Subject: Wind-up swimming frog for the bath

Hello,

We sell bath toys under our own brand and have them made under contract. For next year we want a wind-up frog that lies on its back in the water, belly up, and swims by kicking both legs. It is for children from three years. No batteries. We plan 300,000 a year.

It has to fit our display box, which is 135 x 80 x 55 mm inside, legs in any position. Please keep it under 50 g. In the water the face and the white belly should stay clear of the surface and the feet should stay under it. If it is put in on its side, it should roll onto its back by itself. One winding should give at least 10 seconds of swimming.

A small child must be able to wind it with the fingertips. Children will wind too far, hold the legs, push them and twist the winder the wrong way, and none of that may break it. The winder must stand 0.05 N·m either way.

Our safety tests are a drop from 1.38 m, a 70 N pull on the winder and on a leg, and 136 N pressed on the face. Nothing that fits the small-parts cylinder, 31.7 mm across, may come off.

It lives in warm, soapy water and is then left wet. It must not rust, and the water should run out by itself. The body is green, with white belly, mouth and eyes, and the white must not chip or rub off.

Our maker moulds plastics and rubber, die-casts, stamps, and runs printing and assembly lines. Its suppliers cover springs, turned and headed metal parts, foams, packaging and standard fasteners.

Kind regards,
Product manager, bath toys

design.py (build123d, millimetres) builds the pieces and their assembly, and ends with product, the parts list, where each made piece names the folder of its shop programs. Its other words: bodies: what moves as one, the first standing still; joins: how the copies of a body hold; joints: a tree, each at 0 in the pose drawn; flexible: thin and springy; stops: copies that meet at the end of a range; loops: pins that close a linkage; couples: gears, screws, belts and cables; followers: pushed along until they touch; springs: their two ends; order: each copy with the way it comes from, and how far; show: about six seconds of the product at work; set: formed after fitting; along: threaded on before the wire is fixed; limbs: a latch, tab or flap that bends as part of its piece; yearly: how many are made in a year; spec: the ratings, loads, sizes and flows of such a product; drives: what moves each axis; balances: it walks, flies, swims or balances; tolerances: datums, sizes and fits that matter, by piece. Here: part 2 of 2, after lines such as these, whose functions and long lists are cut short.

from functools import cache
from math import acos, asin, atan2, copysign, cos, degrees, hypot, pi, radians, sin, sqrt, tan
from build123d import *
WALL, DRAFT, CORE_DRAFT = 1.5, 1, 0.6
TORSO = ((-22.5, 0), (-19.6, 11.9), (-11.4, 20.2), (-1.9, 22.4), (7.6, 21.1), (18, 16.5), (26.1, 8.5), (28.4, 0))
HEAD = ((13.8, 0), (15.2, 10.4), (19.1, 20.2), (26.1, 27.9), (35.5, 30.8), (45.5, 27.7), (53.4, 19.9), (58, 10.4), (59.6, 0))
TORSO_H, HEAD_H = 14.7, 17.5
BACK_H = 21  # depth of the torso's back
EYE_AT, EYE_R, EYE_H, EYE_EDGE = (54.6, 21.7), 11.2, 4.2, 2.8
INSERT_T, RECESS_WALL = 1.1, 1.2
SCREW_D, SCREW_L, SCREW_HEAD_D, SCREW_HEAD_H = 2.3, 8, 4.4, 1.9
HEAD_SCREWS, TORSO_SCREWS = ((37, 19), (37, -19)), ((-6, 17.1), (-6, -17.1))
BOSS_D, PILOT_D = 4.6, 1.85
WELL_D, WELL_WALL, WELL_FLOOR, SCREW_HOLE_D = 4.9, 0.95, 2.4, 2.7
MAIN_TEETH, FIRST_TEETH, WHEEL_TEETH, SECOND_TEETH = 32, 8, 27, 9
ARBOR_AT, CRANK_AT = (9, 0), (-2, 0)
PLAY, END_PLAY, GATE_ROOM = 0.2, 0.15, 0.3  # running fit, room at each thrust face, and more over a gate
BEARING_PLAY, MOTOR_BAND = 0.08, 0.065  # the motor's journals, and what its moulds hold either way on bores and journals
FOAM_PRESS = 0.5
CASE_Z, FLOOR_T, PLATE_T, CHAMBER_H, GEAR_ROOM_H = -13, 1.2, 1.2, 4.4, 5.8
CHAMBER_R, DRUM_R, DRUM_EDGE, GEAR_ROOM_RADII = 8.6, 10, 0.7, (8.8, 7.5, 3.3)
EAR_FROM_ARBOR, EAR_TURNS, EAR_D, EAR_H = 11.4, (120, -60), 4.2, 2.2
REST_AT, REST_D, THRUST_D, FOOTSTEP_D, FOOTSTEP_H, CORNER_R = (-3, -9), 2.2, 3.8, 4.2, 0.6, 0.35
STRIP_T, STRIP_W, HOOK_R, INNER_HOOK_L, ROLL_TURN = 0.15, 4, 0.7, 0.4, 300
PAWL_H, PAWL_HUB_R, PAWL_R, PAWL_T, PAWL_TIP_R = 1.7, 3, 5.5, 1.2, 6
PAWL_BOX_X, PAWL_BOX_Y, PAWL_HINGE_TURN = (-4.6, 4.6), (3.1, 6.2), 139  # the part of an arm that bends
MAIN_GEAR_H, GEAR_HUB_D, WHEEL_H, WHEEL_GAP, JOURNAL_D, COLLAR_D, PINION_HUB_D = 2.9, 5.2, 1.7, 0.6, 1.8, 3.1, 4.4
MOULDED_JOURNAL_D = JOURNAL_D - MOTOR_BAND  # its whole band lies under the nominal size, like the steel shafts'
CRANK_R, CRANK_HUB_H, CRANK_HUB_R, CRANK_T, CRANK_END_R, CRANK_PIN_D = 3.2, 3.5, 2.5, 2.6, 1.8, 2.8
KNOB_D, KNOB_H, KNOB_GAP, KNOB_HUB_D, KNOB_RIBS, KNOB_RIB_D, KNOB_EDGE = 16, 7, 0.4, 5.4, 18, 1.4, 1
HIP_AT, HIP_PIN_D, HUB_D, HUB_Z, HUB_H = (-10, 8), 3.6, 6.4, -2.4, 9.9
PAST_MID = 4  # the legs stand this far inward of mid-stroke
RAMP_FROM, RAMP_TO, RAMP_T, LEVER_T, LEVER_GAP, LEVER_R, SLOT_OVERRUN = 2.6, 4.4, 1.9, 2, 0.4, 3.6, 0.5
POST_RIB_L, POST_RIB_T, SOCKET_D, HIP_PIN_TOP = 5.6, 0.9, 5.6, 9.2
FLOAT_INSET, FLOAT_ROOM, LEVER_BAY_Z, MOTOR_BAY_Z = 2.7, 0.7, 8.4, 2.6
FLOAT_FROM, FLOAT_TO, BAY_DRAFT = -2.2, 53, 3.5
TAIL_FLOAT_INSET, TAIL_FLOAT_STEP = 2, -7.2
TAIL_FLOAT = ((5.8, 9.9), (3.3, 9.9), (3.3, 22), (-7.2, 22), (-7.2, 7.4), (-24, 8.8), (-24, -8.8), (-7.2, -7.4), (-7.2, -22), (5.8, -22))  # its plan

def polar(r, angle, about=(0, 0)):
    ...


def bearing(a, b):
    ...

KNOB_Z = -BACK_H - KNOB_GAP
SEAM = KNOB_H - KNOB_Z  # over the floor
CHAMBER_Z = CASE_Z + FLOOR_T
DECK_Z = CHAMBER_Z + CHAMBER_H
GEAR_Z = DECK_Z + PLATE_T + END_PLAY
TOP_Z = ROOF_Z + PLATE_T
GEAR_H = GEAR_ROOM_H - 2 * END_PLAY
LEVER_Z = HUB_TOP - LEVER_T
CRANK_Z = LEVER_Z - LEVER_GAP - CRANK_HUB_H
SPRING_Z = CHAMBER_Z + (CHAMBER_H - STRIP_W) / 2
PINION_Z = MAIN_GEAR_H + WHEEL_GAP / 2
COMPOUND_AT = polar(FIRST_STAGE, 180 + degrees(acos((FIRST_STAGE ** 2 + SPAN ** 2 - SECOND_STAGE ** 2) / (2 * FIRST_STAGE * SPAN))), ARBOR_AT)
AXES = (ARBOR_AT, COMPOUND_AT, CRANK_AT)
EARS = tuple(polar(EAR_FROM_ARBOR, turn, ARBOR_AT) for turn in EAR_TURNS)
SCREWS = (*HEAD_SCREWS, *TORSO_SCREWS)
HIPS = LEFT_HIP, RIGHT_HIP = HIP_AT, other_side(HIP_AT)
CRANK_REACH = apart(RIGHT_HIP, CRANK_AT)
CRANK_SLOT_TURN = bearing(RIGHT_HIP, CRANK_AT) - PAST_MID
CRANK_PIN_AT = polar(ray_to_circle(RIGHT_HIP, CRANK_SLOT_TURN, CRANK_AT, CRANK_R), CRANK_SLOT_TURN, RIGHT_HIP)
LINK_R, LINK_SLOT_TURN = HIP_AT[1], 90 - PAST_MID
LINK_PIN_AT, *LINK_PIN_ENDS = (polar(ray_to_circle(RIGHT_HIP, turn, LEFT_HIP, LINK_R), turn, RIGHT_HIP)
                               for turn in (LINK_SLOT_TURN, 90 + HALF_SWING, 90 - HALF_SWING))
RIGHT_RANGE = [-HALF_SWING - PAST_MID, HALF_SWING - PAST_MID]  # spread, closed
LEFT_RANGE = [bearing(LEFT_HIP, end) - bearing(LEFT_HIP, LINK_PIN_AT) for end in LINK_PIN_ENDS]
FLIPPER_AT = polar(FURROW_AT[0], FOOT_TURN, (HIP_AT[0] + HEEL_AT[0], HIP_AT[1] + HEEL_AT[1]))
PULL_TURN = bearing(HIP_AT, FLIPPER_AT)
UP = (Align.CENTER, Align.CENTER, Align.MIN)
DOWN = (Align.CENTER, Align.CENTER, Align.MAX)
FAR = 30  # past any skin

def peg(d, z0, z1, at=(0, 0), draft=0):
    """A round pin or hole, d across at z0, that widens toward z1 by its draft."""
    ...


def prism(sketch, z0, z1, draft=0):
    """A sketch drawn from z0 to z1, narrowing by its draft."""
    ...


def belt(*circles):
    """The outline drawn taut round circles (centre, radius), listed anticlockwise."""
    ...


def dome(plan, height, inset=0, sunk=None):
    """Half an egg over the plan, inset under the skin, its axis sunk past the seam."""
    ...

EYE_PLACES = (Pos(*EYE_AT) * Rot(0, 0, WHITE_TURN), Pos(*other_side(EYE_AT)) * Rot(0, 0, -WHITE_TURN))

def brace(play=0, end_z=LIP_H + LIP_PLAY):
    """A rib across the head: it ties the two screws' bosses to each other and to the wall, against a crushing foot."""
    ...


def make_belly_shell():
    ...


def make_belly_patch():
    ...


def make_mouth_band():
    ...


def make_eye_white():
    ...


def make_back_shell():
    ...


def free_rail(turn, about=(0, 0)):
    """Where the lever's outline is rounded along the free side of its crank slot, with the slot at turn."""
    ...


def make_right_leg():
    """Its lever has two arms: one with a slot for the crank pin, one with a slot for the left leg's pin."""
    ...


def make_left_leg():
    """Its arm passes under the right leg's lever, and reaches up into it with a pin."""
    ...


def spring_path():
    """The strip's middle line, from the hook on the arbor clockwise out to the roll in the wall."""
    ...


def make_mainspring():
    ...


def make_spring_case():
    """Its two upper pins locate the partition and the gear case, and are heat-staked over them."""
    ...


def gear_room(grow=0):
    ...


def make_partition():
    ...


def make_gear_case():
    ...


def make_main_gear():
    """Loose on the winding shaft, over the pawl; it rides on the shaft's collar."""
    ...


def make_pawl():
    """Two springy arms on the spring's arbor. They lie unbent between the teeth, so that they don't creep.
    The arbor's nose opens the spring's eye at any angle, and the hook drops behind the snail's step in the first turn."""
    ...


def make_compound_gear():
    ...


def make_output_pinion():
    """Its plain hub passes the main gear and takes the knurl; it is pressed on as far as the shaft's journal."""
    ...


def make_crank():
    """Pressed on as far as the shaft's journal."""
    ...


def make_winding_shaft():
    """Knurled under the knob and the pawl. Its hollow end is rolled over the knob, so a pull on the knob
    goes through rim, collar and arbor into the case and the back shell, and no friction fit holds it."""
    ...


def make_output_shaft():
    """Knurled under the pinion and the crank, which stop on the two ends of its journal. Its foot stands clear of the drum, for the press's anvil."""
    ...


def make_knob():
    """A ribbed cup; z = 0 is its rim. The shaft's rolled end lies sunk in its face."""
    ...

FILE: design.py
def make_float():
    """Closed-cell foam under face and belly, pushed onto the head's two bosses."""
    with BuildSketch() as plan:
        with Locations(((FLOAT_FROM + FLOAT_TO) / 2, 0)):
            Rectangle(FLOAT_TO - FLOAT_FROM, 3 * FAR)
    with BuildPart() as part:
        add(dome(HEAD, HEAD_H, FLOAT_INSET))
        add(dome(TORSO, TORSO_H, FLOAT_INSET))
        add(prism(plan.sketch, 0, HEAD_H, 2 * DRAFT), mode=Mode.INTERSECT)
        add(float_underside(), mode=Mode.SUBTRACT)
        add([peg(BOSS_D - FOAM_PRESS, 0, FAR, at, CORE_DRAFT) for at in HEAD_SCREWS], mode=Mode.SUBTRACT)
        add(brace(PLAY, 0), mode=Mode.SUBTRACT)
        add(peg(REST_D + FLOAT_ROOM, MOTOR_BAY_Z, FAR, EARS[0], DRAFT), mode=Mode.SUBTRACT)
    return part.part


def float_underside():
    """What lies under the float: the back, the motor's bay and the lever's."""
    ends = [polar(CRANK_REACH + CRANK_R, CRANK_SLOT_TURN - turn, RIGHT_HIP) for turn in (RIGHT_RANGE[1], -PAST_MID, RIGHT_RANGE[0])]
    with BuildPart() as part:
        Box(6 * FAR, 6 * FAR, FAR, align=DOWN)
        add(prism(gear_room(PLATE_T + FLOAT_ROOM), 0, MOTOR_BAY_Z, BAY_DRAFT))
        with BuildSketch():  # the right flank is too narrow for foam
            with Locations(polar(EAR_D / 2, EAR_TURNS[1], EARS[1])):
                Rectangle(FAR, FAR, align=Align.MAX)
        extrude(amount=MOTOR_BAY_Z, taper=BAY_DRAFT)
        for ear, toward, top in zip(EARS, (HIP_AT, polar(FAR, EAR_TURNS[1], ARBOR_AT)), (MOTOR_BAY_Z, TORSO_H)):
            add(prism(belt(*((at, EAR_D / 2 + FLOAT_ROOM) for at in (ear, toward))), 0, top, BAY_DRAFT))
        rail = free_rail(CRANK_SLOT_TURN - RIGHT_RANGE[1], RIGHT_HIP)
        add(prism(belt(*((at, LEVER_R + FLOAT_ROOM + 2 * PLAY) for at in (*HIPS, *rail, *ends))), 0, LEVER_BAY_Z, BAY_DRAFT))
    return part.part


def tail_float_top():
    """What lies over the tail float: the legs, the motor's partition and its drum."""
    with BuildPart() as part:
        with Locations((0, 0, HUB_Z - FLOAT_ROOM)):
            Box(6 * FAR, 6 * FAR, FAR, align=UP)
        with BuildSketch(Plane.XY.offset(DECK_Z - FLOAT_ROOM)):
            with Locations((TAIL_FLOAT_STEP + FAR, 0)):
                Rectangle(2 * FAR, 2 * FAR)
        extrude(amount=FAR, taper=-BAY_DRAFT)
        add(peg(2 * (DRUM_R + 2 * PLAY), CASE_Z - FLOAT_ROOM, 0, ARBOR_AT, BAY_DRAFT))
    return part.part


def make_tail_float():
    """Closed-cell foam under the motor, whose weight it carries, with a tongue between the hip posts. It is pushed onto the motor's rest post."""
    with BuildPart() as part:
        add(dome(TORSO, BACK_H, TAIL_FLOAT_INSET).mirror(Plane.XY))
        with BuildSketch(Plane.XY.offset(HUB_Z)):
            Polygon(*TAIL_FLOAT, align=None)
        extrude(amount=BACK_H, dir=(0, 0, -1), taper=DRAFT, mode=Mode.INTERSECT)
        add(tail_float_top(), mode=Mode.SUBTRACT)
        add([peg(POST_RIB_L + FLOAT_ROOM, 0, -FAR, at, DRAFT) for at in HIPS], mode=Mode.SUBTRACT)
        add([peg(WELL_D + 2 * WELL_WALL + PLAY, 0, -FAR, at, DRAFT) for at in TORSO_SCREWS], mode=Mode.SUBTRACT)
        add(peg(EAR_D + FLOAT_ROOM, 0, -FAR, EARS[0], DRAFT), mode=Mode.SUBTRACT)
        add(peg(REST_D - FOAM_PRESS, DECK_Z, -FAR, REST_AT, CORE_DRAFT), mode=Mode.SUBTRACT)
    return part.part


def make_screw():
    """Pan-head tapping screw 2.3 x 8, stainless."""
    r, head_r = SCREW_D / 2, SCREW_HEAD_D / 2
    with BuildPart() as part:
        with BuildSketch(Plane.XZ):
            Polygon((0, -SCREW_L), (0.25, -SCREW_L), (r, 0.8 * SCREW_D - SCREW_L), (r, 0), (head_r, 0), (head_r, SCREW_HEAD_H), (0, SCREW_HEAD_H), align=None)
        revolve(axis=Axis.Z)
        fillet(part.edges().filter_by(GeomType.CIRCLE).sort_by(Axis.Z)[-1], 0.8)
        for turn in (0, 90):  # cross recess
            with Locations((0, 0, SCREW_HEAD_H)):
                Box(SCREW_D, 0.5, 1.1, rotation=(0, 0, turn), align=DOWN, mode=Mode.SUBTRACT)
    return part.part


def point(xy, z):
    """A point in the product's frame."""
    return [xy[0], xy[1], SEAM + z]


def spring_end(k):
    tip = spring_path() @ k
    return point((ARBOR_AT[0] + tip.X, ARBOR_AT[1] + tip.Y), SPRING_Z + STRIP_W / 2)


if __name__ == "__main__":
    seam = Pos(0, 0, SEAM)
    eye_white, screw = make_eye_white(), make_screw()
    assembly = Compound(children=[
        seam * make_back_shell(),  # Back shell-1
        seam * make_belly_shell(),  # Belly shell-1
        seam * make_belly_patch(),  # Belly patch-1
        seam * make_mouth_band(),  # Mouth band-1
        *[Pos(0, 0, SEAM + EYE_H - INSERT_T) * place * eye_white for place in EYE_PLACES],  # Eye white
        seam * make_float(),  # Float-1
        seam * make_tail_float(),  # Tail float-1
        Pos(*point(LEFT_HIP, 0)) * make_left_leg(),  # Left leg-1
        Pos(*point(RIGHT_HIP, 0)) * make_right_leg(),  # Right leg-1
        seam * make_spring_case(),  # Spring case-1
        seam * make_partition(),  # Partition-1
        seam * make_gear_case(),  # Gear case-1
        Pos(*point(ARBOR_AT, SPRING_Z)) * make_mainspring(),  # Mainspring-1
        Pos(*point(ARBOR_AT, 0)) * make_winding_shaft(),  # Winding shaft-1
        Pos(*point(ARBOR_AT, GEAR_Z)) * make_pawl(),  # Pawl-1
        Pos(*point(ARBOR_AT, GEAR_Z)) * make_main_gear(),  # Main gear-1
        Pos(*point(COMPOUND_AT, GEAR_Z)) * make_compound_gear(),  # Compound gear-1
        Pos(*point(CRANK_AT, GEAR_Z)) * make_output_pinion(),  # Output pinion-1
        Pos(*point(CRANK_AT, 0)) * make_output_shaft(),  # Output shaft-1
        Pos(*point(CRANK_AT, CRANK_Z)) * Rot(0, 0, bearing(CRANK_AT, CRANK_PIN_AT)) * make_crank(),  # Crank-1
        Pos(*point(ARBOR_AT, KNOB_Z)) * make_knob(),  # Knob-1
        *[Pos(*point(xy, -WELL_FLOOR)) * Rot(180, 0, 0) * screw for xy in SCREWS],  # Screw
    ])

GREEN, WHITE, NATURAL = "#7a9f5c plastic", "#f4f4f2 plastic", "#ece8dc plastic"
Z, TOP, BOTTOM = [0, 0, 1], {"from": [0, 0, 1], "travel": 40}, {"from": [0, 0, -1], "travel": 30}
CLOSE_FITS = {  # a point in each of the motor's moulded bearings, journals and press seats
    "Spring case": [(*ARBOR_AT, CHAMBER_Z)],
    "Partition": [(*at, DECK_Z + PLATE_T / 2) for at in AXES[1:]],
    "Gear case": [(*at, TOP_Z - PLATE_T / 2) for at in AXES],
    "Compound gear": [(MOULDED_JOURNAL_D / 2, 0, z) for z in (-PLATE_T / 2, GEAR_H + PLATE_T / 2)],
    "Main gear": [(0, 0, MAIN_GEAR_H)], "Pawl": [(0, 0, 0)], "Output pinion": [(0, 0, PINION_Z)],
    "Crank": [(0, 0, CRANK_HUB_H / 2)], "Knob": [(0, 0, -KNOB_H / 2)],
}
product = {
    "name": "Wind-up swimming frog bath toy",
    "yearly": 300000,
    "pieces": {
        "Back shell": {"folder": "back_shell", "material": "ABS", "finish": GREEN},
        "Belly shell": {"folder": "belly_shell", "material": "ABS", "finish": GREEN},
        "Belly patch": {"folder": "belly_patch", "material": "ABS", "finish": WHITE},
        "Mouth band": {"folder": "mouth_band", "material": "ABS", "finish": WHITE},
        "Eye white": {"folder": "eye_white", "material": "ABS", "finish": WHITE},
        "Float": {"folder": "float", "material": "foam", "finish": "white foam"},  # both floats are expanded polystyrene
        "Tail float": {"folder": "tail_float", "material": "foam", "finish": "white foam"},
        "Left leg": {"folder": "left_leg", "material": "ABS", "finish": GREEN},
        "Right leg": {"folder": "right_leg", "material": "ABS", "finish": GREEN},
        "Spring case": {"folder": "spring_case", "material": "ABS", "finish": WHITE, "set": True},
        "Partition": {"folder": "partition", "material": "ABS", "finish": WHITE},
        "Gear case": {"folder": "gear_case", "material": "ABS", "finish": WHITE},
        "Mainspring": {"folder": "mainspring", "material": "stainless spring steel 301", "finish": "stainless steel", "flexible": True},
        "Winding shaft": {"folder": "winding_shaft", "material": "stainless steel 304", "finish": "stainless steel", "set": True},
        "Pawl": {"folder": "pawl", "material": "acetal (POM)", "finish": NATURAL},
        "Main gear": {"folder": "main_gear", "material": "acetal (POM)", "finish": NATURAL},
        "Compound gear": {"folder": "compound_gear", "material": "acetal (POM)", "finish": NATURAL},
        "Output pinion": {"folder": "output_pinion", "material": "acetal (POM)", "finish": NATURAL},
        "Output shaft": {"folder": "output_shaft", "material": "stainless steel 304", "finish": "stainless steel"},
        "Crank": {"folder": "crank", "material": "acetal (POM)", "finish": NATURAL},
        "Knob": {"folder": "knob", "material": "ABS", "finish": WHITE},
        "Screw": {"bought": "TAPPING 2.3x8", "material": "stainless steel 304", "finish": "stainless steel"},
    },
    "tolerances": {piece: {"features": [{"at": list(at), "size": [-MOTOR_BAND, MOTOR_BAND]} for at in places]} for piece, places in CLOSE_FITS.items()},
    "balances": True,  # it floats; out of the water it lies on its knob and the back of its head
    "bodies": {
        "body": ["Back shell-1"],
        "main gear": ["Main gear-1"],
        "arbor": ["Winding shaft-1", "Pawl-1", "Knob-1"],
        "compound gear": ["Compound gear-1"],
        "crank": ["Output shaft-1", "Output pinion-1", "Crank-1"],
        "left leg": ["Left leg-1"],
        "right leg": ["Right leg-1"],
    },
    "joins": [
        # The inserts are solvent-cemented, ABS to ABS. The four hubs are pressed onto knurls, which are drawn plain
        ["Belly patch-1", "Belly shell-1", "glue"], ["Mouth band-1", "Belly shell-1", "glue"],
        ["Eye white-1", "Belly shell-1", "glue"], ["Eye white-2", "Belly shell-1", "glue"],
        ["Spring case-1", "Gear case-1", "stake"], ["Float-1", "Belly shell-1", "press"], ["Tail float-1", "Back shell-1", "press"],
        ["Pawl-1", "Winding shaft-1", "press"], ["Knob-1", "Winding shaft-1", "press"], ["Winding shaft-1", "Knob-1", "stake"],
        ["Output pinion-1", "Output shaft-1", "press"], ["Crank-1", "Output shaft-1", "press"],
    ],
    "joints": [
        {"name": "run", "type": "hinge", "on": "body", "moves": "main gear", "at": point(ARBOR_AT, GEAR_Z + MAIN_GEAR_H), "axis": [0, 0, -1]},
        # The click lets this one turn forward only, and the spring takes 5.7 turns before its rolled end slips
        {"name": "wind", "type": "hinge", "on": "main gear", "moves": "arbor", "at": point(ARBOR_AT, GEAR_Z + MAIN_GEAR_H), "axis": Z},
        {"name": "compound gear", "type": "hinge", "on": "body", "moves": "compound gear", "at": point(COMPOUND_AT, GEAR_Z), "axis": [0, 0, -1]},
        {"name": "crank", "type": "hinge", "on": "body", "moves": "crank", "at": point(CRANK_AT, GEAR_Z), "axis": [0, 0, -1]},
        {"name": "left hip", "type": "hinge", "on": "body", "moves": "left leg", "at": point(LEFT_HIP, HUB_Z + HUB_H / 2), "axis": Z, "range": LEFT_RANGE},
        {"name": "right hip", "type": "hinge", "on": "body", "moves": "right leg", "at": point(RIGHT_HIP, HUB_Z + HUB_H / 2), "axis": [0, 0, -1], "range": RIGHT_RANGE},
    ],
    # The stops lie at the ends of the crank's throw. The play in the slots keeps the running legs from jamming on them.
    "stops": [{"joint": f"{side} hip", "at": end, "between": [f"{side.title()} leg-1", "Back shell-1"]}
              for side, swing in (("left", LEFT_RANGE), ("right", RIGHT_RANGE)) for end in swing],
    "couples": [
        {"follows": "compound gear", "drive": "run", "ratio": -MAIN_TEETH / FIRST_TEETH, "between": ["Compound gear-1", "Main gear-1"]},
        {"follows": "crank", "drive": "compound gear", "ratio": -WHEEL_TEETH / SECOND_TEETH, "between": ["Output pinion-1", "Compound gear-1"]},
    ],
    "loops": [
        {"between": ["right leg", "crank"], "type": "slot", "at": point(CRANK_PIN_AT, LEVER_Z + LEVER_T / 2), "axis": Z, "along": [*polar(1, CRANK_SLOT_TURN), 0]},
        {"between": ["right leg", "left leg"], "type": "slot", "at": point(LINK_PIN_AT, LEVER_Z + LEVER_T / 2), "axis": Z, "along": [*polar(1, LINK_SLOT_TURN), 0]},
    ],
    # Each pawl arm bends along its whole length, by 0.4 at the tip
    "limbs": [
        {"name": f"pawl arm {k}", "of": "Pawl-1", "axis": Z, "range": [-6, 0],
         "box": [[min(s * x for x in PAWL_BOX_X), min(s * y for y in PAWL_BOX_Y), -END_PLAY], [max(s * x for x in PAWL_BOX_X), max(s * y for y in PAWL_BOX_Y), PAWL_H + END_PLAY]],
         "at": point(polar(s * (PAWL_R - PAWL_T / 2), PAWL_HINGE_TURN, ARBOR_AT), GEAR_Z + PAWL_H / 2)} for k, s in ((1, 1), (2, -1))
    ],
    "followers": [{"joint": f"pawl arm {k}", "between": [f"pawl arm {k}", "Main gear-1"], "toward": 1} for k in (1, 2)],
    # No electrics and no governor: water holds the crank to about 400 rpm at the rated torque, and one winding lasts 12 seconds.
    # The motor is the mainspring, between the spring case and the arbor, whose pawl pushes the main gear
    "drives": [{"joint": "run", "by": ["Spring case-1", "Main gear-1"], "rated": 0.011, "peak": 0.018, "speed": 200, "brake": False}],
    "springs": [{"copy": "Mainspring-1", "from": ["body", spring_end(1)], "to": ["arbor", spring_end(0)]}],
    "order": [
        {"group": "arbor", "steps": [{"put": ["Winding shaft-1"]}, {"put": ["Pawl-1"], **BOTTOM}]},
        {"group": "output", "steps": [{"put": ["Output shaft-1"]}, {"put": ["Output pinion-1"], **BOTTOM}]},
        {"group": "motor", "steps": [
            # The spring is pushed in from a winder's sleeve and lies let down until the knob is turned
            {"put": ["Spring case-1"]}, {"put": ["Mainspring-1"], **TOP}, {"put": ["Partition-1"], **TOP}, {"put": ["@arbor"], **TOP},
            {"put": ["Main gear-1"], **TOP}, {"put": ["@output"], **TOP}, {"put": ["Compound gear-1"], **TOP},
            {"put": ["Gear case-1"], **TOP}, {"put": ["Crank-1"], **TOP}]},  # greased before it is shut, staked before the crank goes on
        {"group": "belly", "steps": [
            {"put": ["Belly shell-1"]}, {"put": ["Belly patch-1", "Mouth band-1", "Eye white-1", "Eye white-2"], **TOP}, {"put": ["Float-1"], **BOTTOM}]},
        {"put": ["Back shell-1"]}, {"put": ["Tail float-1"], **TOP}, {"put": ["@motor"], **TOP},
        {"put": ["Knob-1"], **BOTTOM},  # pressed and riveted against an anvil on the shaft's top
        {"put": ["Left leg-1"], **TOP}, {"put": ["Right leg-1"], **TOP}, {"put": ["@belly"], **TOP},
        {"put": [f"Screw-{k}" for k in (1, 2, 3, 4)], **BOTTOM},
    ],
    "show": [{"move": {"wind": 720}, "seconds": 1.5}, {"move": {"run": 180}, "seconds": 4.5, "steady": True}],
    "spec": {
        "size": [120, 70, None],
        "grams": 40,
        "use": "toy, wet", "drop_mm": 1380,
        "work": [{"drive": "run", "by": "spring", "out": "right hip", "travel": 30, "newtons": 1, "rated": 11}],
        "loads": [{"on": "Knob-1", "newtons": 70, "way": [0, 0, -1]}, {"joint": "wind", "newton_metres": 0.05},
                  {"on": "Left leg-1", "newtons": 70, "way": [*polar(1, PULL_TURN), 0], "at": point(FLIPPER_AT, 0)},
                  {"on": "Belly shell-1", "newtons": 136, "way": [0, 0, -1], "at": point((HEAD[4][0], 0), HEAD_H)}],
    },
}
